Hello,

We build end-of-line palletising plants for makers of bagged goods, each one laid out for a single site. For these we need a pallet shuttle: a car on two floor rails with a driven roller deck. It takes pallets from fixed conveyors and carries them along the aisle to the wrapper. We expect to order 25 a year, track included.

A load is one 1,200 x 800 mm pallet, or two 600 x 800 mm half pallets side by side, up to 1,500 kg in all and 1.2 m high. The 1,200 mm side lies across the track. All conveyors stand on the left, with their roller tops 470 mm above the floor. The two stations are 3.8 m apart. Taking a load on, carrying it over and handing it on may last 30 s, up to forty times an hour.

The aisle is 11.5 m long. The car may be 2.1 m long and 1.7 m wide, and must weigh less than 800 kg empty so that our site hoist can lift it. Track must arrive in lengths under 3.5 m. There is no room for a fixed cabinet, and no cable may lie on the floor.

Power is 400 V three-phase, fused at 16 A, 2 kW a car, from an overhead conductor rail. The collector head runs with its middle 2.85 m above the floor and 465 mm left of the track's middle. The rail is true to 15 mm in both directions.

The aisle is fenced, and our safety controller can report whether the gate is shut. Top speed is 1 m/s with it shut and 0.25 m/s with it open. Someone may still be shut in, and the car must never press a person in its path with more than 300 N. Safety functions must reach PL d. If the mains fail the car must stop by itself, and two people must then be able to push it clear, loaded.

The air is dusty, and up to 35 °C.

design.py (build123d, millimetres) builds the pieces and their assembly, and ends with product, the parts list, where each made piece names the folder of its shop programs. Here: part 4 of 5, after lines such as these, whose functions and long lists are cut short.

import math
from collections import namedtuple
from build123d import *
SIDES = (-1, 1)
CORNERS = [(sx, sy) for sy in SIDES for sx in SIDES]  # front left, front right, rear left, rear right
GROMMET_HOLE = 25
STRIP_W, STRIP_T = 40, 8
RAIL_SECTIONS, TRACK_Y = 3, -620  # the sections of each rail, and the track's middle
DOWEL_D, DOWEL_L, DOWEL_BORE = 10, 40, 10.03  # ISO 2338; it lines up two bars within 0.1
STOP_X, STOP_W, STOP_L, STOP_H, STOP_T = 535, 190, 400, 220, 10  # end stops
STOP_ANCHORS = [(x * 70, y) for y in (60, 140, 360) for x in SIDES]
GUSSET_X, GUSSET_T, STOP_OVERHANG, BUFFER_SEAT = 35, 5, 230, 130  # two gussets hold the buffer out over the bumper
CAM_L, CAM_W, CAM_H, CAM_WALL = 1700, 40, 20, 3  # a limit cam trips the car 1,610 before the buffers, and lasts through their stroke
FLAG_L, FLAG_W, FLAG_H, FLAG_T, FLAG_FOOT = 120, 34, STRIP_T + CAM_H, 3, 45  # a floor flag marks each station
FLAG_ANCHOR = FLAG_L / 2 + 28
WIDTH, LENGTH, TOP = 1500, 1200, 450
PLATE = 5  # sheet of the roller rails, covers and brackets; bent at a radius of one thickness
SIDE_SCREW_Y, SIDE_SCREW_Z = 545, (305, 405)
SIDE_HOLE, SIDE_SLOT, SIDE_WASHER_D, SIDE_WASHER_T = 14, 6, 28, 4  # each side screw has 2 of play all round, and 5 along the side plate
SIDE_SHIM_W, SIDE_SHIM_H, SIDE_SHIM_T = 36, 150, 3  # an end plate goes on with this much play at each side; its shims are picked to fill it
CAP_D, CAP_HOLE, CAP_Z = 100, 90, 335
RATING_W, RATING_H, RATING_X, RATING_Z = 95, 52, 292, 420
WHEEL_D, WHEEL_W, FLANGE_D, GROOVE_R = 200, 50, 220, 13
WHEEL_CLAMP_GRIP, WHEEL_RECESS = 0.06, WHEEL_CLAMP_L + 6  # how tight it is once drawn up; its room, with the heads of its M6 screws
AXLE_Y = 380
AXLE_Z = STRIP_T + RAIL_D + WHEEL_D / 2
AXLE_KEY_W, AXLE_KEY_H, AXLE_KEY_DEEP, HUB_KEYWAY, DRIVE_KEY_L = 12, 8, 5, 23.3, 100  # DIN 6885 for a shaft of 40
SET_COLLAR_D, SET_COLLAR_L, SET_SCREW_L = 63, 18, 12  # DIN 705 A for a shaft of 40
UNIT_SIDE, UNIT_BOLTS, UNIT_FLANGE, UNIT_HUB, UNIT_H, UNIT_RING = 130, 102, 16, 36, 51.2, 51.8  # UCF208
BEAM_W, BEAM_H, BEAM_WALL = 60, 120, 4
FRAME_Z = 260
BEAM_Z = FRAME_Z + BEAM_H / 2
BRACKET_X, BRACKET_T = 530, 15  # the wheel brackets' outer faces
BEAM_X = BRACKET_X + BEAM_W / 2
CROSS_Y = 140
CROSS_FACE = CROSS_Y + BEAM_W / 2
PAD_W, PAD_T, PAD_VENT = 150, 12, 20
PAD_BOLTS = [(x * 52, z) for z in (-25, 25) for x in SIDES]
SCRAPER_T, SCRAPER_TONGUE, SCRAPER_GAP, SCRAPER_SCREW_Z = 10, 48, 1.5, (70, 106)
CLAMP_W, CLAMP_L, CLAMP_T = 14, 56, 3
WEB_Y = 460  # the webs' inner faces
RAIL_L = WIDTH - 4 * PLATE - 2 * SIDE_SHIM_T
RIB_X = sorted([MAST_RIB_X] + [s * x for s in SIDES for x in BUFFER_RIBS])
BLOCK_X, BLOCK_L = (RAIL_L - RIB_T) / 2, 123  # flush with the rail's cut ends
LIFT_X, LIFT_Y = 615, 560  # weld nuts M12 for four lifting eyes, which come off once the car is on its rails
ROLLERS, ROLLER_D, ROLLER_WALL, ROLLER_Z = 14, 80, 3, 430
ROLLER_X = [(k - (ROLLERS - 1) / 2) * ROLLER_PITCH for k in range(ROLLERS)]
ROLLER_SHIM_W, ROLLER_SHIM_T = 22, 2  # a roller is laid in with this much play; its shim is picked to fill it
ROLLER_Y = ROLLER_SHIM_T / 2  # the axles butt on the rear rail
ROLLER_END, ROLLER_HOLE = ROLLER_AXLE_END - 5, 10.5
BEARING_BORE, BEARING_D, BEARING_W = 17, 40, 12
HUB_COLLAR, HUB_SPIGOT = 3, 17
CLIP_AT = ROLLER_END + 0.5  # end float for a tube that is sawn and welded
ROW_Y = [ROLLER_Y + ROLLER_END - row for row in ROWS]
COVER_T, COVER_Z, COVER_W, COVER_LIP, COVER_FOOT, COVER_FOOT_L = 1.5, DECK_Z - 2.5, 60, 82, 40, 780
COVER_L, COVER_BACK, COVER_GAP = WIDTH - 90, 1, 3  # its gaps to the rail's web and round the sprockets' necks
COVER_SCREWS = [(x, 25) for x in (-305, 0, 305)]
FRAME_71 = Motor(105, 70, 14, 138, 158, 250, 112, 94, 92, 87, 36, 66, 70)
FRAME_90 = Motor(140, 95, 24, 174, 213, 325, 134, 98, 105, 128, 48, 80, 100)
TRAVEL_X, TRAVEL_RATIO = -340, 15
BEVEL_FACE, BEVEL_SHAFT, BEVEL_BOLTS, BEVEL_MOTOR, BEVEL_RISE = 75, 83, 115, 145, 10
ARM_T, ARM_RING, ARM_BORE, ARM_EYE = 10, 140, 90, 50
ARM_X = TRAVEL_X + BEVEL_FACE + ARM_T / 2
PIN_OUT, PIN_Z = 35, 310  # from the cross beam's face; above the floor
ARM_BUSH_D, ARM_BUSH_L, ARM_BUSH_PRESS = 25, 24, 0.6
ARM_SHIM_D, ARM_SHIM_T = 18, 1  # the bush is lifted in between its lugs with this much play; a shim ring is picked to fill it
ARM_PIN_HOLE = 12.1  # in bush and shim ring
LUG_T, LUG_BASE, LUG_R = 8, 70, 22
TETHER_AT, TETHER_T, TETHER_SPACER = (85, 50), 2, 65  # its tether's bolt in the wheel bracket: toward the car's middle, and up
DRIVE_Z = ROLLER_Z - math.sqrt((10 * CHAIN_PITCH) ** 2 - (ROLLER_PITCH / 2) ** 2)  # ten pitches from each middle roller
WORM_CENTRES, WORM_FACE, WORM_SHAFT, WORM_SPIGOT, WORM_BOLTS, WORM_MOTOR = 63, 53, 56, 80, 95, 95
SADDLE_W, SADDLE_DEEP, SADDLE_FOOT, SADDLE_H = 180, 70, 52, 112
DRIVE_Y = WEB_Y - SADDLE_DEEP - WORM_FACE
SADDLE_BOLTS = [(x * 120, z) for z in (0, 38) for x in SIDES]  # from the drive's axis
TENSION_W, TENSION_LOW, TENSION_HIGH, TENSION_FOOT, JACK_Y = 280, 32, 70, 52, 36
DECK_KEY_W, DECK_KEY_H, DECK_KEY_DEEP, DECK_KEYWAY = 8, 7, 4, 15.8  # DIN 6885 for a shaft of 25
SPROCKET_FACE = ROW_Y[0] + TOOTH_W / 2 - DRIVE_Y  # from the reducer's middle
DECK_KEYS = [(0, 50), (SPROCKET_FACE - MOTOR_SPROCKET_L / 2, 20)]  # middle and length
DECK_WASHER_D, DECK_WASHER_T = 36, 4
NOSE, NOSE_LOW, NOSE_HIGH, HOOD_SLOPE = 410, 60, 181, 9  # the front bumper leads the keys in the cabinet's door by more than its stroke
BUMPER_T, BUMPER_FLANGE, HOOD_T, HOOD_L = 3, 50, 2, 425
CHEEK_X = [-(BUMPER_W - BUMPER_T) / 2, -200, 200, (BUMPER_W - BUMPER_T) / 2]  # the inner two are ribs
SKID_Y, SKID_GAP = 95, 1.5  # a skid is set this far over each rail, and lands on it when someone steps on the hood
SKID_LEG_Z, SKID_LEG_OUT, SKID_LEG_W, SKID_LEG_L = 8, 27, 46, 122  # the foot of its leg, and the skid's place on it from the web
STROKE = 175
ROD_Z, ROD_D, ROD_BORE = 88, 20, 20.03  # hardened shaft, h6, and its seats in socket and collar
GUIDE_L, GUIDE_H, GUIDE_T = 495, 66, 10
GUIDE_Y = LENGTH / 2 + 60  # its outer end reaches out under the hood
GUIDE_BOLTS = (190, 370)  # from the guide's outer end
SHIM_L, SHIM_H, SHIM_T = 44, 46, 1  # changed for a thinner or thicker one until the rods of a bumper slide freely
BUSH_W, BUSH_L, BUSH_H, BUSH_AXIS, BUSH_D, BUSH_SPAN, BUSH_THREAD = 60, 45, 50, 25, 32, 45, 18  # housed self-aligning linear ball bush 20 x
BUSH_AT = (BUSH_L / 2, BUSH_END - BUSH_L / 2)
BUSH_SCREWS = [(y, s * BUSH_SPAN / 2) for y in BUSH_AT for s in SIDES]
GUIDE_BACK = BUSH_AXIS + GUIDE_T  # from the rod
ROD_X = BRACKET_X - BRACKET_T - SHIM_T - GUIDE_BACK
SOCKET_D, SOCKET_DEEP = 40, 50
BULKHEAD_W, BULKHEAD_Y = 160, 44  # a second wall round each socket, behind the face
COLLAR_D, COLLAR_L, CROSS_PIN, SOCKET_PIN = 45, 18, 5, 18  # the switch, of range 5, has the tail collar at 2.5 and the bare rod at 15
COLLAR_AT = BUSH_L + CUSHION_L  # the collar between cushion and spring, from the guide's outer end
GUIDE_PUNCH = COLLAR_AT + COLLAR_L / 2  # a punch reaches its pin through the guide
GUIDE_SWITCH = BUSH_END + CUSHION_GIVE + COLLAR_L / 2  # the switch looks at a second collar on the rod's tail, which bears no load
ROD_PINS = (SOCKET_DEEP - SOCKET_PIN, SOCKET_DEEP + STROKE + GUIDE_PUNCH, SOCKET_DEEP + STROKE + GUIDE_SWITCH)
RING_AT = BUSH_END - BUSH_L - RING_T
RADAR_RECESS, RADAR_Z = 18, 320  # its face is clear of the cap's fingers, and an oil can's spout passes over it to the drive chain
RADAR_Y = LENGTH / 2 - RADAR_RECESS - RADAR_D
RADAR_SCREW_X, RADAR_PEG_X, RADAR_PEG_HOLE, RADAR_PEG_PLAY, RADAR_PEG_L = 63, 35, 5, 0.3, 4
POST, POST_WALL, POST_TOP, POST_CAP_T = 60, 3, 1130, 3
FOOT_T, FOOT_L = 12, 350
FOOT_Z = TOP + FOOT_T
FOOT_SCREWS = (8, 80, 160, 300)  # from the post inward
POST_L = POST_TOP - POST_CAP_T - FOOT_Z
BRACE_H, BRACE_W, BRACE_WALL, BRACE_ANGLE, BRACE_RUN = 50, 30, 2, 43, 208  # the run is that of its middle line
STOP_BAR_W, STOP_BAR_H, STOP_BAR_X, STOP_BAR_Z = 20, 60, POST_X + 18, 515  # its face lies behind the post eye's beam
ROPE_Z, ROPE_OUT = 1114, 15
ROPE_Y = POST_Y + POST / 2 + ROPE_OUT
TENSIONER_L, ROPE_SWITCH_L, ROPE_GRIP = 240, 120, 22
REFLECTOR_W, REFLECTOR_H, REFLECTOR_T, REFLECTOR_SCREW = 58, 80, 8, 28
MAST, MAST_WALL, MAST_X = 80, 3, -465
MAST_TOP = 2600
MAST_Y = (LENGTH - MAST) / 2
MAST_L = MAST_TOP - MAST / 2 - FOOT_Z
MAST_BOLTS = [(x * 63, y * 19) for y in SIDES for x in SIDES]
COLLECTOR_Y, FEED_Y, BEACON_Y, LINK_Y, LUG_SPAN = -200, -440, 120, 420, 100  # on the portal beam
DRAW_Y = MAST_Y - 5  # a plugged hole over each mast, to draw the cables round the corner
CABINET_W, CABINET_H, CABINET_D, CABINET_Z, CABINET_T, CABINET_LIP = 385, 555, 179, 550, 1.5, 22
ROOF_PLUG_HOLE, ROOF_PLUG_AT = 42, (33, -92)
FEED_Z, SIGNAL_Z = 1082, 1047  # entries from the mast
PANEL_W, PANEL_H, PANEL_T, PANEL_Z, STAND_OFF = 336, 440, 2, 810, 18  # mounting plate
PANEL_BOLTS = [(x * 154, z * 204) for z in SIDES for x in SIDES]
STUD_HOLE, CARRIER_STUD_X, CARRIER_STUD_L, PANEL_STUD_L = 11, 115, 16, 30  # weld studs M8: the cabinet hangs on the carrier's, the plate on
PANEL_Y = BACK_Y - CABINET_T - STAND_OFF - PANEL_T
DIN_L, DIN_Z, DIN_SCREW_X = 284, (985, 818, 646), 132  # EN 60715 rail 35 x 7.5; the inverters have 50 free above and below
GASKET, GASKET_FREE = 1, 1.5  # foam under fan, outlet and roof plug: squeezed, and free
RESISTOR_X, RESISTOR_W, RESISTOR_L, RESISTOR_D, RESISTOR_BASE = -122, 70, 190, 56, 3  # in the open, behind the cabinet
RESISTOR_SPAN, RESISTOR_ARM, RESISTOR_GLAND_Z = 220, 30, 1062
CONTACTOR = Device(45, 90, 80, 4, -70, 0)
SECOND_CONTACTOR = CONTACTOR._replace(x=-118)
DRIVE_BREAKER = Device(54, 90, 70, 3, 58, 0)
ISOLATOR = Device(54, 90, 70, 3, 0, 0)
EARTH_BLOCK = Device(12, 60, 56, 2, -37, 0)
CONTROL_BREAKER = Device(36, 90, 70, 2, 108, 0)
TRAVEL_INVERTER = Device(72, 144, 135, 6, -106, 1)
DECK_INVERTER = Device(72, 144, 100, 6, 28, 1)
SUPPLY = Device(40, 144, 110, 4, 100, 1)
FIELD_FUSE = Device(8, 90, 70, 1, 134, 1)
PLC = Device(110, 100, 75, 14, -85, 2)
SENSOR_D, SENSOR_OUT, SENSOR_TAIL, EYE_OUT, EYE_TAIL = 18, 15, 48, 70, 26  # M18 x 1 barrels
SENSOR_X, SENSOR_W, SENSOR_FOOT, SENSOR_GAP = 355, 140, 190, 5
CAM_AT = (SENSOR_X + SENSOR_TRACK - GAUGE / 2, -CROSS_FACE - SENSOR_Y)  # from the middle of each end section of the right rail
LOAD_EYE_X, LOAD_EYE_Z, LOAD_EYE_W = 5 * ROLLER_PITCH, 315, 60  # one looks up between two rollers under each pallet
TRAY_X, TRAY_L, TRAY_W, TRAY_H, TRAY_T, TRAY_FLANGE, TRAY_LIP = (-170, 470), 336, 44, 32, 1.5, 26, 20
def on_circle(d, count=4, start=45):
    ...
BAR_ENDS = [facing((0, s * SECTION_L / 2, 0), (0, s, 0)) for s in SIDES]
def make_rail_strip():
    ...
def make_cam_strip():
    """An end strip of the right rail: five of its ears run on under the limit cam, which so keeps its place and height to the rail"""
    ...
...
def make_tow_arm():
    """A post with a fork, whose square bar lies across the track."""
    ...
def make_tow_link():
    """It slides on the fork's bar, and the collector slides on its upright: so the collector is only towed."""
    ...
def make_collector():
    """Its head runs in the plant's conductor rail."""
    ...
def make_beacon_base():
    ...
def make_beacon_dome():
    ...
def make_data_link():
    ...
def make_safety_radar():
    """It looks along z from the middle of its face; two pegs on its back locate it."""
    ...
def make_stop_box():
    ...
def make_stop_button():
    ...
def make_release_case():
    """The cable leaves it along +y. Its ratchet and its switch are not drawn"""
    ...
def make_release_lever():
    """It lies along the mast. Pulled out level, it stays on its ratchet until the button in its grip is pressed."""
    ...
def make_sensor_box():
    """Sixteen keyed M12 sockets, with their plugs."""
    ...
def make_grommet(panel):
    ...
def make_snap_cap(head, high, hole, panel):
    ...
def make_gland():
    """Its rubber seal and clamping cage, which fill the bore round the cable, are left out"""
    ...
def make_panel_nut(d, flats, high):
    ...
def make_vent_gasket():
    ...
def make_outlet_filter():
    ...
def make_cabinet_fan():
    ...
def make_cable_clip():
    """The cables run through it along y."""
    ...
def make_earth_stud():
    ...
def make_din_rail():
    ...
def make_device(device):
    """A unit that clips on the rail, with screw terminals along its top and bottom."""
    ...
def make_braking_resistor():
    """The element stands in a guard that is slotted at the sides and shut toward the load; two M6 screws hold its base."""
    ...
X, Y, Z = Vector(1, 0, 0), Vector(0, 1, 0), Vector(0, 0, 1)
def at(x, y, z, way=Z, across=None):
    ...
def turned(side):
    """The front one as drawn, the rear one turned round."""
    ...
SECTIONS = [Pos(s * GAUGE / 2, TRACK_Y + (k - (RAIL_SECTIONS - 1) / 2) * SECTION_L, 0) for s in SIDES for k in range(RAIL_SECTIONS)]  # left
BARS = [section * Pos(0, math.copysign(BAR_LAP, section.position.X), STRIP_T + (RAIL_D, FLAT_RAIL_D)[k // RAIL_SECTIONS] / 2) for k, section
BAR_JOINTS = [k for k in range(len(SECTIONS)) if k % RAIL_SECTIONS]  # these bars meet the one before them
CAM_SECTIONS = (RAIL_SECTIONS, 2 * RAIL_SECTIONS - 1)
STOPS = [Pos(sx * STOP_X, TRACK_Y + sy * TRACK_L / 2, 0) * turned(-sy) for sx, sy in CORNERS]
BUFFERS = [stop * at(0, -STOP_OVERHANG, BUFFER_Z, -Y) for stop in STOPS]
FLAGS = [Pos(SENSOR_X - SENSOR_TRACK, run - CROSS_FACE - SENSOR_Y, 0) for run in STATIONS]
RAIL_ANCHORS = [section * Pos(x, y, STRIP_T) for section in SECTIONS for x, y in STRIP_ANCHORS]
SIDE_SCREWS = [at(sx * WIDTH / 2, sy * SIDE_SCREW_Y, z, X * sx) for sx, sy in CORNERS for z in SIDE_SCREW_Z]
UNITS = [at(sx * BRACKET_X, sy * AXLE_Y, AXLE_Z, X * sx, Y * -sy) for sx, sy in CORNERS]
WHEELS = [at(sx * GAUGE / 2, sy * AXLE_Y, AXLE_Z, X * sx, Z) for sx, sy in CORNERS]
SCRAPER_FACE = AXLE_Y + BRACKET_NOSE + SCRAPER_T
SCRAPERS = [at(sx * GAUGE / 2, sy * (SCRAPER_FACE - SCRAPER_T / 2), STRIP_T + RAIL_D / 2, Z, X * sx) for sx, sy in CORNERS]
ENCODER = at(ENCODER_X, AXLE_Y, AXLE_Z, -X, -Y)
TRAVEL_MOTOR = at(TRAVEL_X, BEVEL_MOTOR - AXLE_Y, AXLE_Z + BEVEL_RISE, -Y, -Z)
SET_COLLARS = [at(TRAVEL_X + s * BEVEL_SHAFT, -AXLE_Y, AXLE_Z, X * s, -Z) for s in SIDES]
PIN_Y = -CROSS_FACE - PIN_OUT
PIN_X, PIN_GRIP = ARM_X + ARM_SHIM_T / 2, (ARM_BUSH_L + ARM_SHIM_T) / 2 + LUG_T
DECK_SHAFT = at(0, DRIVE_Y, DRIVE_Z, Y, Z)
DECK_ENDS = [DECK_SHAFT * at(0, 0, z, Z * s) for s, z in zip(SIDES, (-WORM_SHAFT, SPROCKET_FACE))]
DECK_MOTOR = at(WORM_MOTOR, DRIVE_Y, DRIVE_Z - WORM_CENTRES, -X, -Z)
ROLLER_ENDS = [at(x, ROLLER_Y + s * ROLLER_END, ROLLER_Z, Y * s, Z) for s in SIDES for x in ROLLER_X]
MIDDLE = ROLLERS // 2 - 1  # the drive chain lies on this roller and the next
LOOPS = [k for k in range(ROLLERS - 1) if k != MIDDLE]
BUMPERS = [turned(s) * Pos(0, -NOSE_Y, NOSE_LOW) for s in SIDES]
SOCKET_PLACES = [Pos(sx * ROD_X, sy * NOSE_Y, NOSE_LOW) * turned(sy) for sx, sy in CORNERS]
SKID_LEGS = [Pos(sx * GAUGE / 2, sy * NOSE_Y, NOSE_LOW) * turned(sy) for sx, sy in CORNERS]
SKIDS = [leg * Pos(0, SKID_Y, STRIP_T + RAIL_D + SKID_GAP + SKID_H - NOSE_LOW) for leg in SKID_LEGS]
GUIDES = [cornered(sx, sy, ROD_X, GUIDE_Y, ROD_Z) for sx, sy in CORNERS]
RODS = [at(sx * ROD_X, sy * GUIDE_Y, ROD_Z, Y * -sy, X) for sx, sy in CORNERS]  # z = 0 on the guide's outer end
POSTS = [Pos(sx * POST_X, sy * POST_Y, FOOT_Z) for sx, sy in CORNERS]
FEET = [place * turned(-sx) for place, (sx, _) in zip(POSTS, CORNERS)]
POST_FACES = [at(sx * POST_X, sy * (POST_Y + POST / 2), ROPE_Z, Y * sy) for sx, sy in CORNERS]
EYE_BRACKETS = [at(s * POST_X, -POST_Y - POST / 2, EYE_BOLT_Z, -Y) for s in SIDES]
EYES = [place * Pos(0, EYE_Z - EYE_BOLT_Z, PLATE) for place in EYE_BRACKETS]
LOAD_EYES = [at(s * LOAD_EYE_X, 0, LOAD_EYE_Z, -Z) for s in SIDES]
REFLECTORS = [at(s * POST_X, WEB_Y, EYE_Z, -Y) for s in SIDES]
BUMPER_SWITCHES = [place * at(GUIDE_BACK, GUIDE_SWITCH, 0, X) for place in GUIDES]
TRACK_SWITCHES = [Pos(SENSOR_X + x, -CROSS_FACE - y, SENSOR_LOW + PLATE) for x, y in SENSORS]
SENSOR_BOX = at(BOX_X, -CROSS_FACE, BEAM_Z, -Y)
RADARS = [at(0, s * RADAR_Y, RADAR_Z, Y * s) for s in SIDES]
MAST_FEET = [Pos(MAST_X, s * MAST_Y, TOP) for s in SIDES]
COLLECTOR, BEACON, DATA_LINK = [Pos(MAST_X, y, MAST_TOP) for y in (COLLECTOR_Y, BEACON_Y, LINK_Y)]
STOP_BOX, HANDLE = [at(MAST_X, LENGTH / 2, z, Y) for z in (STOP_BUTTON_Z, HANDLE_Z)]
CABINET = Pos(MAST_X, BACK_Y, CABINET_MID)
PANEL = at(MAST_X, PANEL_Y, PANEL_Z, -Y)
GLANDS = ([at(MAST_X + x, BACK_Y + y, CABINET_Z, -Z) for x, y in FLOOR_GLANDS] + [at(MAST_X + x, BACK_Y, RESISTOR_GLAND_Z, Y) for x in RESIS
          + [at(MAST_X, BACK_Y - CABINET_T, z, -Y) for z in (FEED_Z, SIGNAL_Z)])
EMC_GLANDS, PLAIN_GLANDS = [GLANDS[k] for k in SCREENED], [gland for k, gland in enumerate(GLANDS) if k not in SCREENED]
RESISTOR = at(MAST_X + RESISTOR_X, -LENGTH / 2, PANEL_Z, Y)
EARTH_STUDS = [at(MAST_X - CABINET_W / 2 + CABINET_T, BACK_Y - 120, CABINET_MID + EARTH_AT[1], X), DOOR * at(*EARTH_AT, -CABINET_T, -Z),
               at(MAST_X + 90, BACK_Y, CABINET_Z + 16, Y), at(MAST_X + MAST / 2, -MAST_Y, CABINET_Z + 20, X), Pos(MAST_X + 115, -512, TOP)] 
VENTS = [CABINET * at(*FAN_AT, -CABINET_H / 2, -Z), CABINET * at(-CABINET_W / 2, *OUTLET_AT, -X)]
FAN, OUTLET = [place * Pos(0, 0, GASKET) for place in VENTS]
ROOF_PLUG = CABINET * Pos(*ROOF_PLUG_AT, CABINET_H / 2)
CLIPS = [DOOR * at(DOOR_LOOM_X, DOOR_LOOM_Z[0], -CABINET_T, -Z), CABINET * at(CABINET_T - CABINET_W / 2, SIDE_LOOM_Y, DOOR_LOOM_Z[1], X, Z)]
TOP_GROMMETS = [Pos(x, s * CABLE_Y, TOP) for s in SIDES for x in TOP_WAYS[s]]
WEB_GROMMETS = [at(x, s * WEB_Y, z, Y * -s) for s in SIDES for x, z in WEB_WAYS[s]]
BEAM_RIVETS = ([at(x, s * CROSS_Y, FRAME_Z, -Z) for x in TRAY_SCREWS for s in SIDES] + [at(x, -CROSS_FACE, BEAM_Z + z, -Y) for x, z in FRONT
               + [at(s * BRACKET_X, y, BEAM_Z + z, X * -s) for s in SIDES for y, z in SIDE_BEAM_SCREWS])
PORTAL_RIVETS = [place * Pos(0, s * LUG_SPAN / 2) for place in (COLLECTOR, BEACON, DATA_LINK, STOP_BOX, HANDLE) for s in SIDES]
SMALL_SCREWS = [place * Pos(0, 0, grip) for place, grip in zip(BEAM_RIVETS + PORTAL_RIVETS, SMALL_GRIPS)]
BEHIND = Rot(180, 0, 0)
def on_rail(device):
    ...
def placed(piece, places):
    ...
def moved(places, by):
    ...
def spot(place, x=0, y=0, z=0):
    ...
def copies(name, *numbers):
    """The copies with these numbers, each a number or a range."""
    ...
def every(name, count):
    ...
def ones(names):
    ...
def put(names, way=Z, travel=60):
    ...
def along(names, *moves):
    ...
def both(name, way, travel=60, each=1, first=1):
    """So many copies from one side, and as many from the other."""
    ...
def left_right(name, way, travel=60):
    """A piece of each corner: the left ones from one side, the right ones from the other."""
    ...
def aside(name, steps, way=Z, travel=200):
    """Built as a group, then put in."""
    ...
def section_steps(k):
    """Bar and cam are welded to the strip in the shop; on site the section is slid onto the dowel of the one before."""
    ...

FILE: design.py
def roller_steps(n):
    """Hub and sprocket are welded into the tube; then come axle, bearings and circlips."""
    ends = list(zip((n, n + ROLLERS), (-Y, Y)))
    return aside(f"roller {n}", [
        put(copies("Roller tube", n)), put(copies("Roller hub", n), -Y, 30), put(copies("Twin sprocket", n), Y, 30),
        put(copies("Bearing outer ring", n) + copies("Bearing inner ring", n), -Y, 20), put(copies("Roller axle", n), Y, 2 * WEB_Y),
        put(copies("Bearing outer ring", n + ROLLERS) + copies("Bearing inner ring", n + ROLLERS), Y, 25),
        *[put(copies("Circlip", k), way, 10) for k, way in ends]], Z, 100) + [put(copies("Roller screw", k), way, 30) for k, way in ends] + [put(copies("Roller shim", n), Z, 70)]


def post_steps(n):
    return [put(copies("Post foot", n)), put(copies("Front post", n) if n < 3 else copies("Rear post", n - 2)), put(copies("Post cap", n)),
            put(copies("Post sleeve", n, *[n + 4] * (n < 3)), Y * CORNERS[n - 1][1], 70), put(copies("Post brace", n), X * -CORNERS[n - 1][0] + Z)]


def screwed_in(names, places):
    """Each from the side that its place faces."""
    return [put([name], Vector(spot(place, z=1)) - Vector(spot(place)), 15) for name, place in zip(names, places)]


def unit_steps(n):
    return [put(copies("Bearing unit housing", n) + copies("Bearing unit ring", n), X * CORNERS[n - 1][0], 120),
            *screwed_in(copies("Grub screw", 2 * n - 1, 2 * n), [UNITS[n - 1] * grub for grub in GRUBS])]


def guide_steps(n):
    """The guide with its bushes, its bolts and its shims."""
    sx, pair = CORNERS[n - 1][0], (2 * n - 1, 2 * n)
    bushes = [put(copies("Rod guide", n)), put(copies("Guide bush", *pair), X * -sx, 20), put(copies("Bush screw", range(4 * n - 3, 4 * n + 1)), X * sx, 30)]
    return aside(f"guide {n}", bushes, -Z, 100) + [put(copies("Guide bolt", *pair), X * sx, 30), along(copies("Guide shim", *pair), Z * 60, X * -sx * 50, -Z * 150)]


def rod_steps(n):
    """Cushion, collar, spring and ring are held between the bushes while the rod goes in; then come the tail collar, both pins and the switch."""
    sx, sy = CORNERS[n - 1]
    return [put(copies("Return cushion", n) + copies("Stop ring", n), -Z), put(copies("Bumper spring", n), -Z), put(copies("Rod collar", n), -Z),
            put(copies("Guide rod", n), Y * sy, GUIDE_L + 30), put(copies("Rod collar", n + 4), Y * -sy, 40),
            put(copies("Spring pin", n + 4, n + 8), X * sx, 60), put(copies("Bumper switch", n), X * sx, 25)]


def bumper_steps(n):
    """The skids go into the painted weldment, and are set with a feeler once the car is on its rails."""
    way, pair = Y * SIDES[n - 1], (2 * n - 1, 2 * n)
    weldment = [put(copies("Bumper beam", n)), put(copies("Bumper cheek", range(4 * n - 3, 4 * n + 1)), -way),
                *[put(copies(name, *pair), -way, 150) for name in ("Rod socket", "Socket rib", "Socket plate", "Skid leg")],
                put(copies("Hood stay", n), Z.rotate(Axis.X, -SIDES[n - 1] * HOOD_SLOPE)), put(copies("Bumper hood", n))]
    skids = [step for k in pair for step in aside(f"skid {k}", [put(copies("Skid stud", k) + copies("Skid pad", k)), put(copies("Skid nut", k), Z, 40)], -Z, 50)]
    return (aside(f"bumper {n}", [*weldment, *skids, put(copies("Skid nut", *[k + 4 for k in pair]), Z, 25)], way, 120)
            + [put(copies("Spring pin", k), X * -s, 50) for k, s in zip(pair, SIDES)])


def rail_steps(n):
    name, way = ("Front rail", "Rear rail")[n - 1], Y * SIDES[n - 1]
    weldment = [put(ones(name)), put(copies("Rail rib", range(5 * n - 4, 5 * n + 1)) + copies("Rail block", 2 * n - 1, 2 * n), way, 140), put(copies("Lifting nut", 2 * n - 1, 2 * n), way, 60)]
    weldment += [put(copies("Radar plate", n), way, 70)] + [put(copies("Earth stud", 5), Z, 20)] * (n == 1)
    return aside(name.lower(), weldment, way) + [put(copies("Rail bolt", range(8 * n - 7, 8 * n + 1)), way, 30)]


def bumper_body(n):
    pair = 2 * n - 1, 2 * n
    return named(bumper_steps(n)) + [c for k in pair for c in copies("Guide rod", k) + copies("Rod collar", k, k + 4) + copies("Spring pin", k + 4, k + 8)]


def axle_body(n):
    pair = 2 * n - 1, 2 * n
    return (copies("Grooved wheel", n) + copies("Plain wheel", n) + copies("Grub screw", range(4 * n - 3, 4 * n + 1))
            + [c for name in ("Bearing unit ring", "Wheel clamp") for c in copies(name, *pair)])


def named(steps):
    """All the copies that these steps put in."""
    return [c for step in steps for c in (named(step["steps"]) if "group" in step else step["put"]) if c[0] != "@"]


SWITCHGEAR = (ones("Isolator, Earth block, Drive breaker, Control breaker") + every("Contactor", 2), ones("Travel inverter, Brake relay, Deck inverter, Power supply, Field fuse"),
              ones("PLC, Safety relay, Terminal strip"))
TRAVEL_PARTS = ones("Travel reducer, Travel output, Travel motor, Travel rotor, Travel brake, Brake lever, Travel cowl")
DECK_PARTS = ones("Deck reducer, Deck output, Deck motor, Deck rotor, Deck brake, Deck cowl")
DECK_SHAFT_PARTS = ones("Deck output, Deck shaft, Deck key, Sprocket key, Motor sprocket") + every("Deck washer", 2) + every("Deck lock washer", 2) + every("Deck screw", 2)
ANCHOR_COPIES = every("Rail anchor", len(RAIL_ANCHORS)) + every("Stop anchor", 4 * len(STOP_ANCHORS)) + every("Flag anchor", 2 * len(FLAGS))
STRIP_COPIES = every("Rail strip", RAIL_SECTIONS) + copies("Cam strip", 1) + copies("Rail strip", range(RAIL_SECTIONS + 1, 2 * RAIL_SECTIONS - 1)) + copies("Cam strip", 2)
BAR_COPIES = every("Rail bar", RAIL_SECTIONS) + every("Flat rail bar", RAIL_SECTIONS)
POST_COPIES = every("Front post", 2) + every("Rear post", 2)

TRACK_STEPS = [
    *[step for k in range(len(SECTIONS)) for step in section_steps(k)],
    put(every("End stop", 4), Z, 100), put(every("Stop gusset", 8), Z, 250), *both("Buffer plate", -Y, each=2), put(every("Floor flag", len(FLAGS))), put(ANCHOR_COPIES, Z, 70),
    *[step for pair, way in (((1, 2), Y), ((3, 4), -Y)) for k in pair
      for step in (put(copies("Buffer stud", k) + copies("Buffer rubber", k), way, 45), put(copies("Buffer nut", k), -way, 390))],
]
CHASSIS_STEPS = [
    put(copies("Side beam", 1)), put(ones("Front cross beam, Rear cross beam"), X), put(copies("Side beam", 2), X), *both("End pad", Y, each=2),
    put(every("Wheel bracket", 4), -Z, 130), put(every("Torque lug", 2), -Y),
    put(every("Beam rivet nut", 4), -Z, 25), put(copies("Beam rivet nut", range(5, 11)), -Y, 25), *both("Beam rivet nut", -X, 25, 2, 11), *rail_steps(1), *rail_steps(2),
    put(every("Rail grommet", len(TOP_GROMMETS)), Z, 15), put(copies("Rail grommet", range(8, 14)), Y, 15), put(copies("Rail grommet", 14, 15), -Y, 15),
    put(ones("Sensor bracket, Sensor box"), -Y), put(copies("Small screw", range(5, 11)), -Y, 30), put(every("Track switch", 3) + every("Overtravel switch", 2), Z, 25),
    *both("Load eye bracket", -X), *both("Small screw", -X, 30, 2, 11), put(every("Load eye", 2), -Z, 80),
    put(every("Cable tray", 2), -Z), put(every("Small screw", 4), -Z, 30), *both("Edge strip", Y, 20),
]
DECK_STEPS = [
    *aside("deck drive", [
        put(DECK_PARTS), *aside("deck shaft", [put(ones("Deck shaft")), put(ones("Deck key, Sprocket key"), Z, 15)], Y, 130),
        put(copies("Deck washer", 1), -Y), put(copies("Deck lock washer", 1), -Y, 10), put(copies("Deck screw", 1), -Y, 30),
        put(ones("Drive saddle"), Y, 80), put(every("Reducer bolt", 4), Y, 25),
        put(ones("Motor sprocket"), Y, 35), put(copies("Deck washer", 2), Y, 10), put(copies("Deck lock washer", 2), Y, 10), put(copies("Deck screw", 2), Y, 25)], Z, 300),
    along(ones("Tension plate"), Y * 10, X * 240, Y * 130), put(every("Saddle bolt", 4), Y, 35), put(every("Saddle nut", 4), -Y, 20),
    put(ones("Jack screw"), -Z, 55), along(ones("Jack nut"), Z * 30, X * 120, Y * 110),
    *[step for n in range(1, ROLLERS + 1) for step in roller_steps(n)],
    {"put": every("Roller chain", len(LOOPS)) + ones("Drive chain"), "in_place": "opened"},
    *aside("chain cover", [put(ones("Chain cover")), *both("Cover end", X, 20)], Z, 110), put(every("Cover screw", 3), Z, 20),
]
FRAME_STEPS = [
    *aside("front left post", post_steps(1)), *aside("rear left post", post_steps(3)),
    *aside("stop frame", [*post_steps(2), put(ones("Stop bar"), Y), *aside("rear right post", post_steps(4), Y, 60)]),
    put(every("Post screw", 16), -Z, 220),
    *aside("portal", [put(copies("Mast foot", 1)), put(ones("Front mast")), put(ones("Cabinet carrier"), -Y), put(every("Carrier stud", 4), -Y, 20), put(ones("Portal beam")),
                      put(ones("Rear mast"), Y), put(copies("Mast foot", 2), -Z), put(copies("Earth stud", 4), X, 20), put(every("Mast sleeve", 2), X, 90),
                      put(every("Portal rivet nut", 6), Z, 25), put(copies("Portal rivet nut", range(7, 11)), Y, 25)]),
    put(every("Mast bolt", 8), Z, 40), *[along(copies("Mast nut", range(4 * k + 1, 4 * k + 5)), -Z * 25, Y * s * 100) for k, s in enumerate(SIDES)],
    *[put(copies(name, n), Y * s) for name in ("Rope switch", "Rope tensioner") for n, s in zip((1, 2), SIDES)], *both("Rope bolt", Y, 100, 2), *both("Post nut", -Y, 15, 2),
    put(every("Eye bracket", 2), -Y), put(every("Eye bracket bolt", 2), -Y, 90), put(copies("Post nut", 5, 6), Y, 20), put(every("Photo-eye", 2), -Y, 80),
    put(every("Reflector", 2), -Y), put(every("Reflector screw", 4), -Y, 20),
    put(ones("Tow arm, Tow link, Collector")), put(ones("Beacon base, Beacon dome")), put(ones("Data link, Portal grommet") + every("Draw plug", 2)), put(copies("Small screw", range(15, 21)), Z, 30),
    put(copies("Portal grommet", 2, 3), -Y, 20), put(ones("Stop box, Stop button"), Y), put(ones("Release case, Release lever"), Y), put(copies("Small screw", range(21, 25)), Y, 30),
    put(ones("Braking resistor"), Y), put(every("Resistor screw", 2), Y, 20),
]

RUNNING_STEPS = [
    *aside("drive axle", [
        put(ones("Drive axle")), put(ones("Drive key"), Z, 15),
        *aside("travel drive", [put(TRAVEL_PARTS), put(ones("Torque arm"), X, 130), put(every("Arm bolt", 4), X, 30), put(ones("Arm bush"), X, 30)], -X, 400),
        put(copies("Set collar", 1), -X, 230), put(copies("Set collar", 2), X, 900), put(every("Set screw", 2), -Z, 20), *unit_steps(1), *unit_steps(2)], -Z, 300),
    *aside("idle axle", [put(ones("Idle axle")), put(ones("Travel encoder, Encoder hub"), X, 280), *screwed_in(every("Encoder screw", 2), [ENCODER * grub for grub in ENCODER_GRUBS]),
                         *unit_steps(3), *unit_steps(4)], -Z, 160),
    *[put(copies("Bearing bolt", range(4 * n + 1, 4 * n + 5)), X * sx, 35) for n, (sx, _) in enumerate(CORNERS)],
    along(ones("Arm shim"), -Y * 100, X * 250, -Z * 300), along(ones("Arm pin"), -X * 65, -Y * 100, X * 250, -Z * 300), put(ones("Arm nut"), X, 25),
    put(ones("Tether spacer"), -Y, 90), put(ones("Tether bolt"), -X, 90),
    *both("Scraper", Y), *both("Flat scraper", Y), *both("Scraper clamp", Y, each=2), *both("Scraper screw", Y, 30, 4), *[step for n in range(1, 5) for step in guide_steps(n)],
    put(every("Grooved wheel", 2), -X, 70), put(every("Plain wheel", 2), X, 70), *left_right("Wheel clamp", X, 40),
    *[step for n in range(1, 5) for step in rod_steps(n)], *bumper_steps(1), *bumper_steps(2),
    *both("Safety radar", Y), *both("Radar screw with thread lock", Y, each=2), *both("End plate", Y, 110), *both("Side plate", X),
    *[put(copies(name, 2 * n + 1, 2 * n + 2), X * sx, 35) for name in ("Side washer", "Side screw") for n, (sx, _) in enumerate(CORNERS)],
    *[along(copies("Side shim", n), Z * (SIDE_SHIM_H + 30), X * sx * 60) for n, (sx, _) in enumerate(CORNERS, 1)],
    *both("Access cap", Y, 25), put(ones("Rating plate"), -Y, 10),
]
DOOR_STEPS = [
    put(ones("Cabinet door")), put(every("Hinge door leaf", 2), -X, 20), put(copies("Earth stud", 2) + copies("Cable clip", 1), Y, 20), put(ones("Door seal"), Y, 25),
    *[put(copies("Lock housing", n) + copies("Lock insert", n), -Y, 30) for n in (1, 2)], put(every("Lock nut", 2), Y, 25), put(every("Lock tongue", 2), Y, 10), put(every("Lock screw", 2), Y, 15),
    put(ones("Key switch"), -Y, 25), put(ones("Reset bezel, Reset lens"), -Y, 25), put(every("Contact block", 2), Y, 25),
]
CABINET_STEPS = [
    *aside("cabinet", [
        put(ones("Cabinet shell")), put(ones("Cabinet roof"), Z, 30), put(ones("Cabinet floor"), -Z, 30), put(every("Hinge frame leaf", 2), -X, 20), put(copies("Earth stud", 1), X, 20),
        put(every("Plate stud", 4), -Y, 200), put(copies("Earth stud", 3), Y, 20), put(copies("Vent gasket", 1), -Z, 10), put(copies("Vent gasket", 2), -X, 10), put(ones("Plug gasket"), Z, 10),
        put(ones("Cabinet fan"), -Z, 40), put(ones("Outlet filter"), -X, 20), along(copies("Cable clip", 2), X * 30, -Y * 100),
        put(ones("Roof plug"), Z, 20), put(every("EMC gland", 3) + ones("Gland"), -Z, 15), put(every("EMC gland nut", 3) + ones("Gland nut"), Z, 15),
        put(copies("EMC gland", 4) + copies("Gland", 2), Y, 15), put(copies("EMC gland nut", 4) + copies("Gland nut", 2), -Y, 200),
        along(copies("Gland", 3) + ones("Signal gland"), -Y * 20, -Z * 60, -Y * 200), put(copies("Gland nut", 3, 4), Y, 15)], -Y, 60),
    put(every("Cabinet nut", 4), -Y, 200), put(every("Plate spacer", 4), -Y, 200),
    *aside("switchgear", [put(ones("Mounting plate")), put(every("Mounting rail", 3), -Y, 15), put(every("Mounting rail screw", 6), -Y, 15),
                          put(every("Mounting rail nut", 6), Y, 10), *[put(row, -Y, 20) for row in SWITCHGEAR]], -Y, 200),
    put(every("Plate nut", 4), -Y, 200),
    {"group": "door", "steps": DOOR_STEPS},
    {**along(["@door"], (-20, -0.9, 0), -Y * 150), "turn": {"at": list(spot(CABINET, CABINET_W / 2 - CABINET_LIP, CABINET_T - CABINET_D)), "axis": list(Z), "angle": 2.5}},
    put(every("Hinge pin", 2), Z, 55), put(ones("Door key"), -Y, 20),
]
CAR_STEPS = CHASSIS_STEPS + DECK_STEPS + FRAME_STEPS + RUNNING_STEPS + CABINET_STEPS

MOVING = {
    "drive axle": axle_body(1) + ones("Drive axle, Drive key, Travel output") + every("Set collar", 2) + every("Set screw", 2),
    "idle axle": axle_body(2) + ones("Idle axle, Encoder hub") + every("Encoder screw", 2),
    "travel rotor": ones("Travel rotor"),
    "release lever": ones("Release lever"),
    "brake lever": ones("Brake lever"),
    "deck shaft": DECK_SHAFT_PARTS,
    "deck rotor": ones("Deck rotor"),
    **{f"roller {n}": [c for name in ("Roller tube", "Roller hub", "Twin sprocket") for c in copies(name, n)] + copies("Bearing outer ring", n, n + ROLLERS) for n in range(1, ROLLERS + 1)},
    "front bumper": bumper_body(1),
    "rear bumper": bumper_body(2),
    "tow link": ones("Tow link"),
    "collector": ones("Collector"),
    "door key": ones("Door key"),
    "upper lock": ones("Lock insert, Lock tongue, Lock screw"),
    "lower lock": [c for name in ("Lock insert", "Lock tongue", "Lock screw") for c in copies(name, 2)],
}
MOVING["door"] = [c for c in named(DOOR_STEPS) if c not in MOVING["upper lock"] + MOVING["lower lock"]]
ROLLING = 180 / math.pi  # degrees a millimetre, on a radius of one
LOADS = "left pallet", "right pallet"


def deck_run(out):
    """The rollers turn, and carry both pallets so far to the left."""
    return {"deck": -out * ROLLING / (ROLLER_D / 2), **dict.fromkeys(LOADS, out)}


if __name__ == "__main__":
    assembly = Compound(children=[
        *placed(make_rail_strip(), [section for k, section in enumerate(SECTIONS) if k not in CAM_SECTIONS]),  # Rail strip
        *placed(make_cam_strip(), [SECTIONS[k] for k in CAM_SECTIONS]),  # Cam strip
        *placed(make_limit_cam(), [SECTIONS[k] * Pos(*CAM_AT, STRIP_T + CAM_H / 2) for k in CAM_SECTIONS]),  # Limit cam
        *placed(make_rail_bar(), BARS[:RAIL_SECTIONS]),  # Rail bar
        *placed(make_flat_rail_bar(), BARS[RAIL_SECTIONS:]),  # Flat rail bar
        *placed(make_rail_dowel(), [BARS[k] * BAR_ENDS[0] * Pos(0, 0, -DOWEL_L / 2) for k in BAR_JOINTS]),  # Rail dowel
        *placed(make_end_stop(), STOPS),  # End stop
        *placed(make_stop_gusset(), [stop * Pos(s * GUSSET_X, 0, 0) for stop in STOPS for s in SIDES]),  # Stop gusset
        *placed(make_buffer_plate(), BUFFERS),  # Buffer plate
        *placed(make_buffer_stud(), BUFFERS),  # Buffer stud
        *placed(make_buffer_rubber(), BUFFERS),  # Buffer rubber
        *placed(make_nut(12), moved(BUFFERS, Pos(0, 0, -STOP_T) * BEHIND)),  # Buffer nut
        *placed(make_floor_flag(), FLAGS),  # Floor flag
        *placed(make_anchor(STRIP_T), RAIL_ANCHORS),  # Rail anchor
        *placed(make_anchor(STOP_T), [stop * Pos(x, y, STOP_T) for stop in STOPS for x, y in STOP_ANCHORS]),  # Stop anchor
        *placed(make_anchor(FLAG_T), [flag * Pos(0, s * FLAG_ANCHOR, FLAG_T) for flag in FLAGS for s in SIDES]),  # Flag anchor

        *placed(make_side_beam(), [Pos(s * BEAM_X, 0, BEAM_Z) * turned(-s) for s in SIDES]),  # Side beam
        Pos(0, -CROSS_Y, BEAM_Z) * make_front_cross_beam(),  # Front cross beam-1
        Pos(0, CROSS_Y, BEAM_Z) * make_rear_cross_beam(),  # Rear cross beam-1
        *placed(make_end_pad(), [Pos(sx * BEAM_X, sy * (WEB_Y - PAD_T / 2), BEAM_Z) for sx, sy in CORNERS]),  # End pad
        *placed(make_wheel_bracket(), [Pos(sx * (BRACKET_X - BRACKET_T / 2), sy * AXLE_Y, AXLE_Z) * turned(sy) for sx, sy in CORNERS]),  # Wheel bracket
        *placed(make_torque_lug(), [Pos(PIN_X + s * (PIN_GRIP - LUG_T / 2), PIN_Y, PIN_Z) for s in SIDES]),  # Torque lug
        Pos(0, -WEB_Y, TOP) * make_front_rail(),  # Front rail-1
        Pos(0, WEB_Y, TOP) * make_rear_rail(),  # Rear rail-1
        *placed(make_rail_rib(), [at(x, s * (WEB_Y + PLATE), RIB_Z, Z, X * s) for s in SIDES for x in RIB_X]),  # Rail rib
        *placed(make_rail_block(), [at(sx * BLOCK_X, sy * (WEB_Y + PLATE), RIB_Z, Z, X * sy) for sx, sy in CORNERS]),  # Rail block
        *placed(make_panel_nut(12, 19, 10), [at(sx * LIFT_X, sy * LIFT_Y, TOP - PLATE, -Z) for sx, sy in CORNERS]),  # Lifting nut
        *placed(make_hex_bolt(12, 20), [at(sx * BEAM_X + x, sy * (WEB_Y + PLATE), BEAM_Z + z, Y * sy) for sx, sy in CORNERS for x, z in PAD_BOLTS]),  # Rail bolt
        *placed(make_radar_plate(), [turned(s) * Pos(0, -RADAR_Y, RADAR_Z) for s in SIDES]),  # Radar plate
        *placed(make_safety_radar(), RADARS),  # Safety radar
        *placed(make_cap_screw(6, 10), [radar * Pos(s * RADAR_SCREW_X, 0, LUG_T_SMALL) for radar in RADARS for s in SIDES]),  # Radar screw with thread lock
        *placed(make_end_plate(), [turned(s) * Pos(0, -LENGTH / 2, TOP) for s in SIDES]),  # End plate
        *placed(make_side_plate(), [Pos(s * (WIDTH - PLATE) / 2, 0, TOP) for s in SIDES]),  # Side plate
        *placed(make_side_shim(), [Pos(sx * (RAIL_L + SIDE_SHIM_T) / 2, sy * SIDE_SCREW_Y, SIDE_SHIM_Z) for sx, sy in CORNERS]),  # Side shim
        *placed(make_ring(SIDE_WASHER_D, 10.5, SIDE_WASHER_T), SIDE_SCREWS),  # Side washer
        *placed(make_button_screw(10, 30), moved(SIDE_SCREWS, Pos(0, 0, SIDE_WASHER_T))),  # Side screw
        *placed(make_snap_cap(CAP_D, 10, CAP_HOLE, PLATE), [at(0, s * LENGTH / 2, CAP_Z, Y * s) for s in SIDES]),  # Access cap
        at(RATING_X, -LENGTH / 2, RATING_Z, -Y) * make_rating_plate(),  # Rating plate-1

        Pos(0, -AXLE_Y, AXLE_Z) * make_drive_axle(),  # Drive axle-1
        Pos(0, AXLE_Y, AXLE_Z) * make_idle_axle(),  # Idle axle-1
        *placed(make_bearing_unit_housing(), UNITS),  # Bearing unit housing
        *placed(make_bearing_unit_ring(), UNITS),  # Bearing unit ring
        *placed(make_grub_screw(8, GRUB_L), [unit * grub for unit in UNITS for grub in GRUBS]),  # Grub screw
        *placed(make_hex_bolt(14, 30), [unit * Pos(x * UNIT_BOLTS / 2, y * UNIT_BOLTS / 2, UNIT_FLANGE) for unit in UNITS for x, y in CORNERS]),  # Bearing bolt
        *placed(make_grooved_wheel(), WHEELS[::2]),  # Grooved wheel
        *placed(make_plain_wheel(), WHEELS[1::2]),  # Plain wheel
        *placed(make_wheel_clamp(), moved(WHEELS, Pos(0, 0, WHEEL_W / 2 - WHEEL_RECESS))),  # Wheel clamp
        *placed(make_scraper(), SCRAPERS[::2]),  # Scraper
        *placed(make_flat_scraper(), SCRAPERS[1::2]),  # Flat scraper
        *placed(make_scraper_clamp(), [at(sx * (BRACKET_X - BRACKET_T / 2), sy * SCRAPER_FACE, sum(SCRAPER_SCREW_Z) / 2, Y * sy) for sx, sy in CORNERS]),  # Scraper clamp
        *placed(make_cap_screw(6, 25), [at(sx * (BRACKET_X - BRACKET_T / 2), sy * (SCRAPER_FACE + CLAMP_T), z, Y * sy) for sx, sy in CORNERS for z in SCRAPER_SCREW_Z]),  # Scraper screw
        Pos(TRAVEL_X, -AXLE_Y, AXLE_Z + KEYWAY_FLOOR) * make_key(AXLE_KEY_W, AXLE_KEY_H, DRIVE_KEY_L),  # Drive key-1
        Pos(TRAVEL_X, -AXLE_Y, AXLE_Z) * make_travel_reducer(),  # Travel reducer-1
        at(TRAVEL_X, -AXLE_Y, AXLE_Z, X, Z) * make_travel_output(),  # Travel output-1
        *placed(make_set_collar(), SET_COLLARS),  # Set collar
        *placed(make_grub_screw(10, SET_SCREW_L), moved(SET_COLLARS, SET_SCREW)),  # Set screw
        TRAVEL_MOTOR * make_motor_housing(FRAME_90),  # Travel motor-1
        TRAVEL_MOTOR * make_travel_rotor(),  # Travel rotor-1
        TRAVEL_MOTOR * make_travel_brake(),  # Travel brake-1
        TRAVEL_MOTOR * make_travel_cowl(),  # Travel cowl-1
        TRAVEL_MOTOR * make_brake_lever(),  # Brake lever-1
        ENCODER * make_encoder(),  # Travel encoder-1
        ENCODER * make_encoder_hub(),  # Encoder hub-1
        *placed(make_grub_screw(8, GRUB_L), [ENCODER * grub for grub in ENCODER_GRUBS]),  # Encoder screw
        ENCODER * Pos(*TETHER_AT, -TETHER_SPACER) * make_ring(16, 8.4, TETHER_SPACER),  # Tether spacer-1
        ENCODER * Pos(*TETHER_AT, TETHER_T) * make_hex_bolt(8, 80),  # Tether bolt-1
        Pos(ARM_X, -AXLE_Y, AXLE_Z) * make_torque_arm(),  # Torque arm-1
        *placed(make_hex_bolt(10, 25), [at(ARM_X + ARM_T / 2, y - AXLE_Y, AXLE_Z + z, X) for y, z in on_circle(BEVEL_BOLTS)]),  # Arm bolt
        at(ARM_X - ARM_BUSH_L / 2, PIN_Y, PIN_Z, X) * make_ring(ARM_BUSH_D + ARM_BUSH_PRESS, ARM_PIN_HOLE, ARM_BUSH_L),  # Arm bush-1
        at(ARM_X + ARM_BUSH_L / 2, PIN_Y, PIN_Z, X) * make_ring(ARM_SHIM_D, ARM_PIN_HOLE, ARM_SHIM_T),  # Arm shim-1
        at(PIN_X - PIN_GRIP, PIN_Y, PIN_Z, -X) * make_hex_bolt(12, 60),  # Arm pin-1
        at(PIN_X + PIN_GRIP, PIN_Y, PIN_Z, X) * make_nut(12, 3.6),  # Arm nut-1

        *placed(make_roller_tube(), [at(x, ROLLER_Y + HUB_COLLAR - ROLLER_END, ROLLER_Z, Y) for x in ROLLER_X]),  # Roller tube
        *placed(make_roller_hub(), ROLLER_ENDS[:ROLLERS]),  # Roller hub
        *placed(make_twin_sprocket(), ROLLER_ENDS[ROLLERS:]),  # Twin sprocket
        *placed(make_roller_axle(), [at(x, ROLLER_Y, ROLLER_Z, Y) for x in ROLLER_X]),  # Roller axle
        *placed(make_roller_shim(), [at(x, ROLLER_SHIM_T / 2 - WEB_Y, ROLLER_Z, Z, Y) for x in ROLLER_X]),  # Roller shim
        *placed(make_ring(BEARING_D, 24.5, BEARING_W), moved(ROLLER_ENDS, Pos(0, 0, -BEARING_W))),  # Bearing outer ring
        *placed(make_ring(24.4, BEARING_BORE, BEARING_W), moved(ROLLER_ENDS, Pos(0, 0, -BEARING_W))),  # Bearing inner ring
        *placed(make_circlip(), moved(ROLLER_ENDS, Pos(0, 0, CLIP_AT - ROLLER_END))),  # Circlip
        *placed(make_cap_screw(10, 25), [at(x, s * (WEB_Y + PLATE), ROLLER_Z, Y * s) for s in SIDES for x in ROLLER_X]),  # Roller screw
        *placed(make_roller_chain(), [at(ROLLER_X[k], ROW_Y[k % 2], ROLLER_Z, -Y) for k in LOOPS]),  # Roller chain
        at(ROLLER_X[MIDDLE], ROW_Y[0], ROLLER_Z, -Y) * make_drive_chain(),  # Drive chain-1
        Pos(0, WEB_Y, TOP) * make_chain_cover(),  # Chain cover-1
        *placed(make_cover_end(), [Pos(0, WEB_Y - COVER_BACK - COVER_END_W / 2, TOP) * turned(-s) for s in SIDES]),  # Cover end
        *placed(make_button_screw(5, 8), [Pos(x, WEB_Y + y, TOP + COVER_T) for x, y in COVER_SCREWS]),  # Cover screw
        Pos(0, DRIVE_Y, DRIVE_Z) * make_deck_reducer(),  # Deck reducer-1
        DECK_SHAFT * make_deck_output(),  # Deck output-1
        DECK_MOTOR * make_motor_housing(FRAME_71),  # Deck motor-1
        DECK_MOTOR * make_deck_rotor(),  # Deck rotor-1
        DECK_MOTOR * make_motor_brake(FRAME_71),  # Deck brake-1
        DECK_MOTOR * make_motor_cowl(FRAME_71),  # Deck cowl-1
        DECK_SHAFT * make_deck_shaft(),  # Deck shaft-1
        DECK_SHAFT * at(DECK_KEYWAY_FLOOR, 0, DECK_KEYS[0][0], X, Z) * make_key(DECK_KEY_W, DECK_KEY_H, DECK_KEYS[0][1]),  # Deck key-1
        DECK_SHAFT * at(DECK_KEYWAY_FLOOR, 0, DECK_KEYS[1][0], X, Z) * make_key(DECK_KEY_W, DECK_KEY_H, DECK_KEYS[1][1]),  # Sprocket key-1
        DECK_SHAFT * Pos(0, 0, SPROCKET_FACE) * make_motor_sprocket(),  # Motor sprocket-1
        *placed(make_deck_washer(), DECK_ENDS),  # Deck washer
        *placed(make_lock_washer(8), moved(DECK_ENDS, Pos(0, 0, DECK_WASHER_T))),  # Deck lock washer
        *placed(make_cap_screw(8, 20), moved(DECK_ENDS, Pos(0, 0, DECK_WASHER_T + LOCK_WASHER[8][1]))),  # Deck screw
        Pos(0, WEB_Y - SADDLE_DEEP, DRIVE_Z) * make_drive_saddle(),  # Drive saddle-1
        *placed(make_hex_bolt(8, 20), [at(x, WEB_Y - SADDLE_DEEP + PLATE, DRIVE_Z + z, Y) for x, z in on_circle(WORM_BOLTS)]),  # Reducer bolt
        Pos(0, WEB_Y + PLATE, DRIVE_Z) * make_tension_plate(),  # Tension plate-1
        *placed(make_hex_bolt(8, 30), [at(x, WEB_Y + 2 * PLATE, DRIVE_Z + z, Y) for x, z in SADDLE_BOLTS]),  # Saddle bolt
        *placed(make_nut(8, 2.4), [at(x, WEB_Y - PLATE, DRIVE_Z + z, -Y) for x, z in SADDLE_BOLTS]),  # Saddle nut
        at(0, WEB_Y + PLATE + JACK_Y, FRAME_Z, -Z) * make_hex_bolt(8, 50),  # Jack screw-1
        Pos(0, WEB_Y + PLATE + JACK_Y, DRIVE_Z - TENSION_LOW + PLATE) * make_nut(8, 2.4),  # Jack nut-1

        *placed(make_bumper_beam(), BUMPERS),  # Bumper beam
        *placed(make_bumper_hood(), moved(BUMPERS, Pos(0, *on_hood(HOOD_START, HOOD_T)) * Rot(HOOD_SLOPE, 0, 0))),  # Bumper hood
        *placed(make_bumper_cheek(), [bumper * Pos(x, 0, 0) for bumper in BUMPERS for x in CHEEK_X]),  # Bumper cheek
        *placed(make_hood_stay(), moved(BUMPERS, Pos(0, *STAY_MIDDLE) * Rot(HOOD_SLOPE, 0, 0))),  # Hood stay
        *placed(make_skid_leg(), SKID_LEGS),  # Skid leg
        *placed(make_skid_stud(), SKIDS),  # Skid stud
        *placed(make_skid_pad(), SKIDS),  # Skid pad
        *placed(make_nut(10), [leg * at(0, SKID_Y, SKID_LEG_Z + z, way) for z, way in ((0, -Z), (PLATE, Z)) for leg in SKID_LEGS]),  # Skid nut
        *placed(make_rod_socket(), moved(RODS, Pos(0, 0, -STROKE))),  # Rod socket
        *placed(make_socket_rib(), SOCKET_PLACES),  # Socket rib
        *placed(make_socket_plate(), moved(SOCKET_PLACES, Pos(0, BULKHEAD_Y, 0))),  # Socket plate
        *placed(make_guide_rod(), moved(RODS, Pos(0, 0, -STROKE - SOCKET_DEEP))),  # Guide rod

        *placed(make_rod_collar(), [rod * Pos(0, 0, z) for z in (GUIDE_PUNCH, GUIDE_SWITCH) for rod in RODS]),  # Rod collar
        *placed(make_spring_pin(), [rod * at(SPRING_PIN_L / 2, 0, z - STROKE - SOCKET_DEEP, X, Y) for z in ROD_PINS for rod in RODS]),  # Spring pin
        *placed(make_bumper_spring(), moved(RODS, Pos(0, 0, COLLAR_AT + COLLAR_L))),  # Bumper spring
        *placed(make_rod_guide(), GUIDES),  # Rod guide
        *placed(make_guide_shim(), [Pos(sx * (ROD_X + GUIDE_BACK + SHIM_T / 2), sy * (GUIDE_Y - y), ROD_Z) for sx, sy in CORNERS for y in GUIDE_BOLTS]),  # Guide shim
        *placed(make_guide_bush(), [guide * at(BUSH_AXIS, y, 0, -X, Z) for guide in GUIDES for y in BUSH_AT]),  # Guide bush
        *placed(make_cap_screw(8, 25), [guide * at(GUIDE_BACK, y, z, X) for guide in GUIDES for y, z in BUSH_SCREWS]),  # Bush screw
        *placed(make_return_cushion(), moved(RODS, Pos(0, 0, BUSH_L))),  # Return cushion
        *placed(make_stop_ring(), moved(RODS, Pos(0, 0, RING_AT))),  # Stop ring
        *placed(make_hex_bolt(10, 25), [guide * at(BRACKET_X - ROD_X, y, 0, X) for guide in GUIDES for y in GUIDE_BOLTS]),  # Guide bolt

        *placed(make_front_post(), POSTS[:2]),  # Front post
        *placed(make_rear_post(), POSTS[2:]),  # Rear post
        *placed(make_post_cap(), moved(POSTS, Pos(0, 0, POST_L))),  # Post cap
        *placed(make_post_sleeve(), POST_FACES + EYE_BRACKETS),  # Post sleeve
        *placed(make_post_foot(), moved(FEET, Pos(0, 0, -FOOT_T))),  # Post foot
        *placed(make_post_brace(), moved(FEET, Pos(-POST / 2 - BRACE_RUN, 0, 0) * Rot(0, 90 - BRACE_ANGLE, 0))),  # Post brace
        Pos(STOP_BAR_X, 0, STOP_BAR_Z) * make_stop_bar(),  # Stop bar-1
        *placed(make_cap_screw(10, 16), [foot * at(-x, 0, -FOOT_T - PLATE, -Z) for foot in FEET for x in FOOT_SCREWS]),  # Post screw
        *placed(make_rope_switch(), POST_FACES[::2]),  # Rope switch
        *placed(make_rope_tensioner(), POST_FACES[1::2]),  # Rope tensioner
        *placed(make_hex_bolt(8, 90), moved(POST_FACES, Pos(0, 0, ROPE_GRIP))),  # Rope bolt
        *placed(make_eye_bracket(), [EYE_BRACKETS[0] * at(0, 0, PLATE, -Z, -X), EYE_BRACKETS[1]]),  # Eye bracket
        *placed(make_hex_bolt(8, 80), moved(EYE_BRACKETS, Pos(0, 0, PLATE))),  # Eye bracket bolt
        *placed(make_nut(8), moved(POST_FACES + EYE_BRACKETS, Pos(0, 0, -POST) * BEHIND)),  # Post nut
        *placed(make_barrel_sensor(EYE_OUT, EYE_TAIL), EYES),  # Photo-eye
        *placed(make_reflector(), REFLECTORS),  # Reflector
        *placed(make_pan_screw(3, 12), [place * Pos(0, s * REFLECTOR_SCREW, REFLECTOR_T) for place in REFLECTORS for s in SIDES]),  # Reflector screw

        at(MAST_X, -MAST_Y, FOOT_Z, Z, -Y) * make_front_mast(),  # Front mast-1
        at(MAST_X, MAST_Y, FOOT_Z, Z, Y) * make_rear_mast(),  # Rear mast-1
        at(MAST_X, -MAST_Y, FOOT_Z + MAST_L, Y, Z) * make_portal_beam(),  # Portal beam-1
        *placed(make_mast_sleeve(), [at(MAST_X + MAST / 2, s * ROPE_Y, ROPE_Z, X) for s in SIDES]),  # Mast sleeve
        *placed(make_snap_cap(GROMMET_HOLE + 5, 2, GROMMET_HOLE, MAST_WALL), [Pos(MAST_X, s * DRAW_Y, MAST_TOP) for s in SIDES]),  # Draw plug
        *placed(make_mast_foot(), MAST_FEET),  # Mast foot
        *placed(make_hex_bolt(12, 35), [foot * Pos(x, y, FOOT_T) for foot in MAST_FEET for x, y in MAST_BOLTS]),  # Mast bolt
        *placed(make_nut(12), [foot * at(x, y, -PLATE, -Z) for foot in MAST_FEET for x, y in MAST_BOLTS]),  # Mast nut
        COLLECTOR * make_tow_arm(),  # Tow arm-1
        COLLECTOR * make_tow_link(),  # Tow link-1
        COLLECTOR * make_collector(),  # Collector-1
        BEACON * make_beacon_base(),  # Beacon base-1
        BEACON * make_beacon_dome(),  # Beacon dome-1
        DATA_LINK * make_data_link(),  # Data link-1
        STOP_BOX * make_stop_box(),  # Stop box-1
        STOP_BOX * make_stop_button(),  # Stop button-1
        HANDLE * make_release_case(),  # Release case-1
        HANDLE * make_release_lever(),  # Release lever-1

        Pos(SENSOR_X, -CROSS_FACE, BEAM_Z) * make_sensor_bracket(),  # Sensor bracket-1
        *placed(make_load_eye_bracket(), [at(s * BRACKET_X, 0, LOAD_EYE_Z, Z, Y * s) for s in SIDES]),  # Load eye bracket
        *placed(make_barrel_sensor(EYE_OUT, EYE_TAIL), LOAD_EYES),  # Load eye
        *placed(make_barrel_sensor(GUIDE_T, SENSOR_TAIL), BUMPER_SWITCHES),  # Bumper switch
        *placed(make_barrel_sensor(SENSOR_OUT, SENSOR_TAIL), TRACK_SWITCHES[:3]),  # Track switch
        *placed(make_barrel_sensor(SENSOR_OUT, SENSOR_TAIL), TRACK_SWITCHES[3:]),  # Overtravel switch
        SENSOR_BOX * make_sensor_box(),  # Sensor box-1
        *placed(make_cable_tray(), [Pos(x, 0, FRAME_Z) for x in TRAY_X]),  # Cable tray
        *placed(make_edge_strip(), [Pos(TRAY_X[0], s * TRAY_L / 2, FRAME_Z - TRAY_H) * turned(-s) for s in SIDES]),  # Edge strip
        *placed(make_rivet_nut(BEAM_WALL), BEAM_RIVETS),  # Beam rivet nut
        *placed(make_rivet_nut(MAST_WALL), PORTAL_RIVETS),  # Portal rivet nut
        *placed(make_cap_screw(6, 25), SMALL_SCREWS),  # Small screw
        *placed(make_grommet(PLATE), TOP_GROMMETS + WEB_GROMMETS),  # Rail grommet
        *placed(make_grommet(MAST_WALL), [Pos(MAST_X, FEED_Y, MAST_TOP), *[at(MAST_X, -LENGTH / 2, z, -Y) for z in (FEED_Z, SIGNAL_Z)]]),  # Portal grommet

        CABINET * make_cabinet_carrier(),  # Cabinet carrier-1
        CABINET * make_cabinet_shell(),  # Cabinet shell-1
        CABINET * Pos(0, 0, CABINET_H / 2) * make_cabinet_roof(),  # Cabinet roof-1
        CABINET * Pos(0, 0, -CABINET_H / 2) * Rot(0, 180, 0) * make_cabinet_floor(),  # Cabinet floor-1
        ROOF_PLUG * Pos(0, 0, GASKET) * make_snap_cap(ROOF_PLUG_HOLE + 6, 2.5, ROOF_PLUG_HOLE, GASKET + CABINET_T),  # Roof plug-1
        ROOF_PLUG * make_ring(ROOF_PLUG_HOLE + 5, ROOF_PLUG_HOLE + 0.5, GASKET_FREE),  # Plug gasket-1
        *placed(make_gland(), EMC_GLANDS),  # EMC gland
        *placed(make_panel_nut(20, 24, 4.5), moved(EMC_GLANDS, Pos(0, 0, -CABINET_T) * BEHIND)),  # EMC gland nut
        *placed(make_gland(), PLAIN_GLANDS[:-1]),  # Gland
        GLANDS[-1] * make_gland(),  # Signal gland-1
        *placed(make_panel_nut(20, 26, 6), moved(PLAIN_GLANDS, Pos(0, 0, -CABINET_T) * BEHIND)),  # Gland nut
        *placed(make_earth_stud(), EARTH_STUDS),  # Earth stud
        FAN * make_cabinet_fan(),  # Cabinet fan-1
        OUTLET * make_outlet_filter(),  # Outlet filter-1
        *placed(make_vent_gasket(), VENTS),  # Vent gasket
        *placed(make_cable_clip(), CLIPS),  # Cable clip
        *placed(make_weld_stud(CARRIER_STUD_L), [CABINET * at(x, 0, z, -Y) for x, z in CARRIER_STUDS]),  # Carrier stud
        *placed(make_flange_nut(), [CABINET * at(x, -CABINET_T, z, -Y) for x, z in CARRIER_STUDS]),  # Cabinet nut
        *placed(make_weld_stud(PANEL_STUD_L), [CABINET * at(x, -CABINET_T, z, -Y) for x, z in PANEL_STUDS]),  # Plate stud
        PANEL * make_mounting_plate(),  # Mounting plate-1
        *placed(make_ring(18, 9.5, STAND_OFF), [PANEL * at(x, y, -PANEL_T, -Z) for x, y in PANEL_BOLTS]),  # Plate spacer
        *placed(make_flange_nut(), [PANEL * Pos(x, y, 0) for x, y in PANEL_BOLTS]),  # Plate nut
        *placed(make_din_rail(), [at(MAST_X, PANEL_Y, z, -Y) for z in DIN_Z]),  # Mounting rail
        *placed(make_pan_screw(4, 8), [PANEL * Pos(x, y, 1) for x, y in DIN_SCREWS]),  # Mounting rail screw
        *placed(make_nut(4), [PANEL * at(x, y, -PANEL_T, -Z) for x, y in DIN_SCREWS]),  # Mounting rail nut
        on_rail(ISOLATOR) * make_device(ISOLATOR),  # Isolator-1
        on_rail(EARTH_BLOCK) * make_device(EARTH_BLOCK),  # Earth block-1
        on_rail(DRIVE_BREAKER) * make_device(DRIVE_BREAKER),  # Drive breaker-1
        on_rail(CONTROL_BREAKER) * make_device(CONTROL_BREAKER),  # Control breaker-1
        *placed(make_device(CONTACTOR), [on_rail(CONTACTOR), on_rail(SECOND_CONTACTOR)]),  # Contactor
        on_rail(TRAVEL_INVERTER) * make_device(TRAVEL_INVERTER),  # Travel inverter-1
        on_rail(DECK_INVERTER) * make_device(DECK_INVERTER),  # Deck inverter-1
        RESISTOR * make_braking_resistor(),  # Braking resistor-1
        *placed(make_cap_screw(6, 10), [RESISTOR * Pos(0, s * RESISTOR_SPAN / 2, RESISTOR_BASE) for s in SIDES]),  # Resistor screw
        on_rail(SUPPLY) * make_device(SUPPLY),  # Power supply-1
        on_rail(FIELD_FUSE) * make_device(FIELD_FUSE),  # Field fuse-1
        on_rail(PLC) * make_device(PLC),  # PLC-1
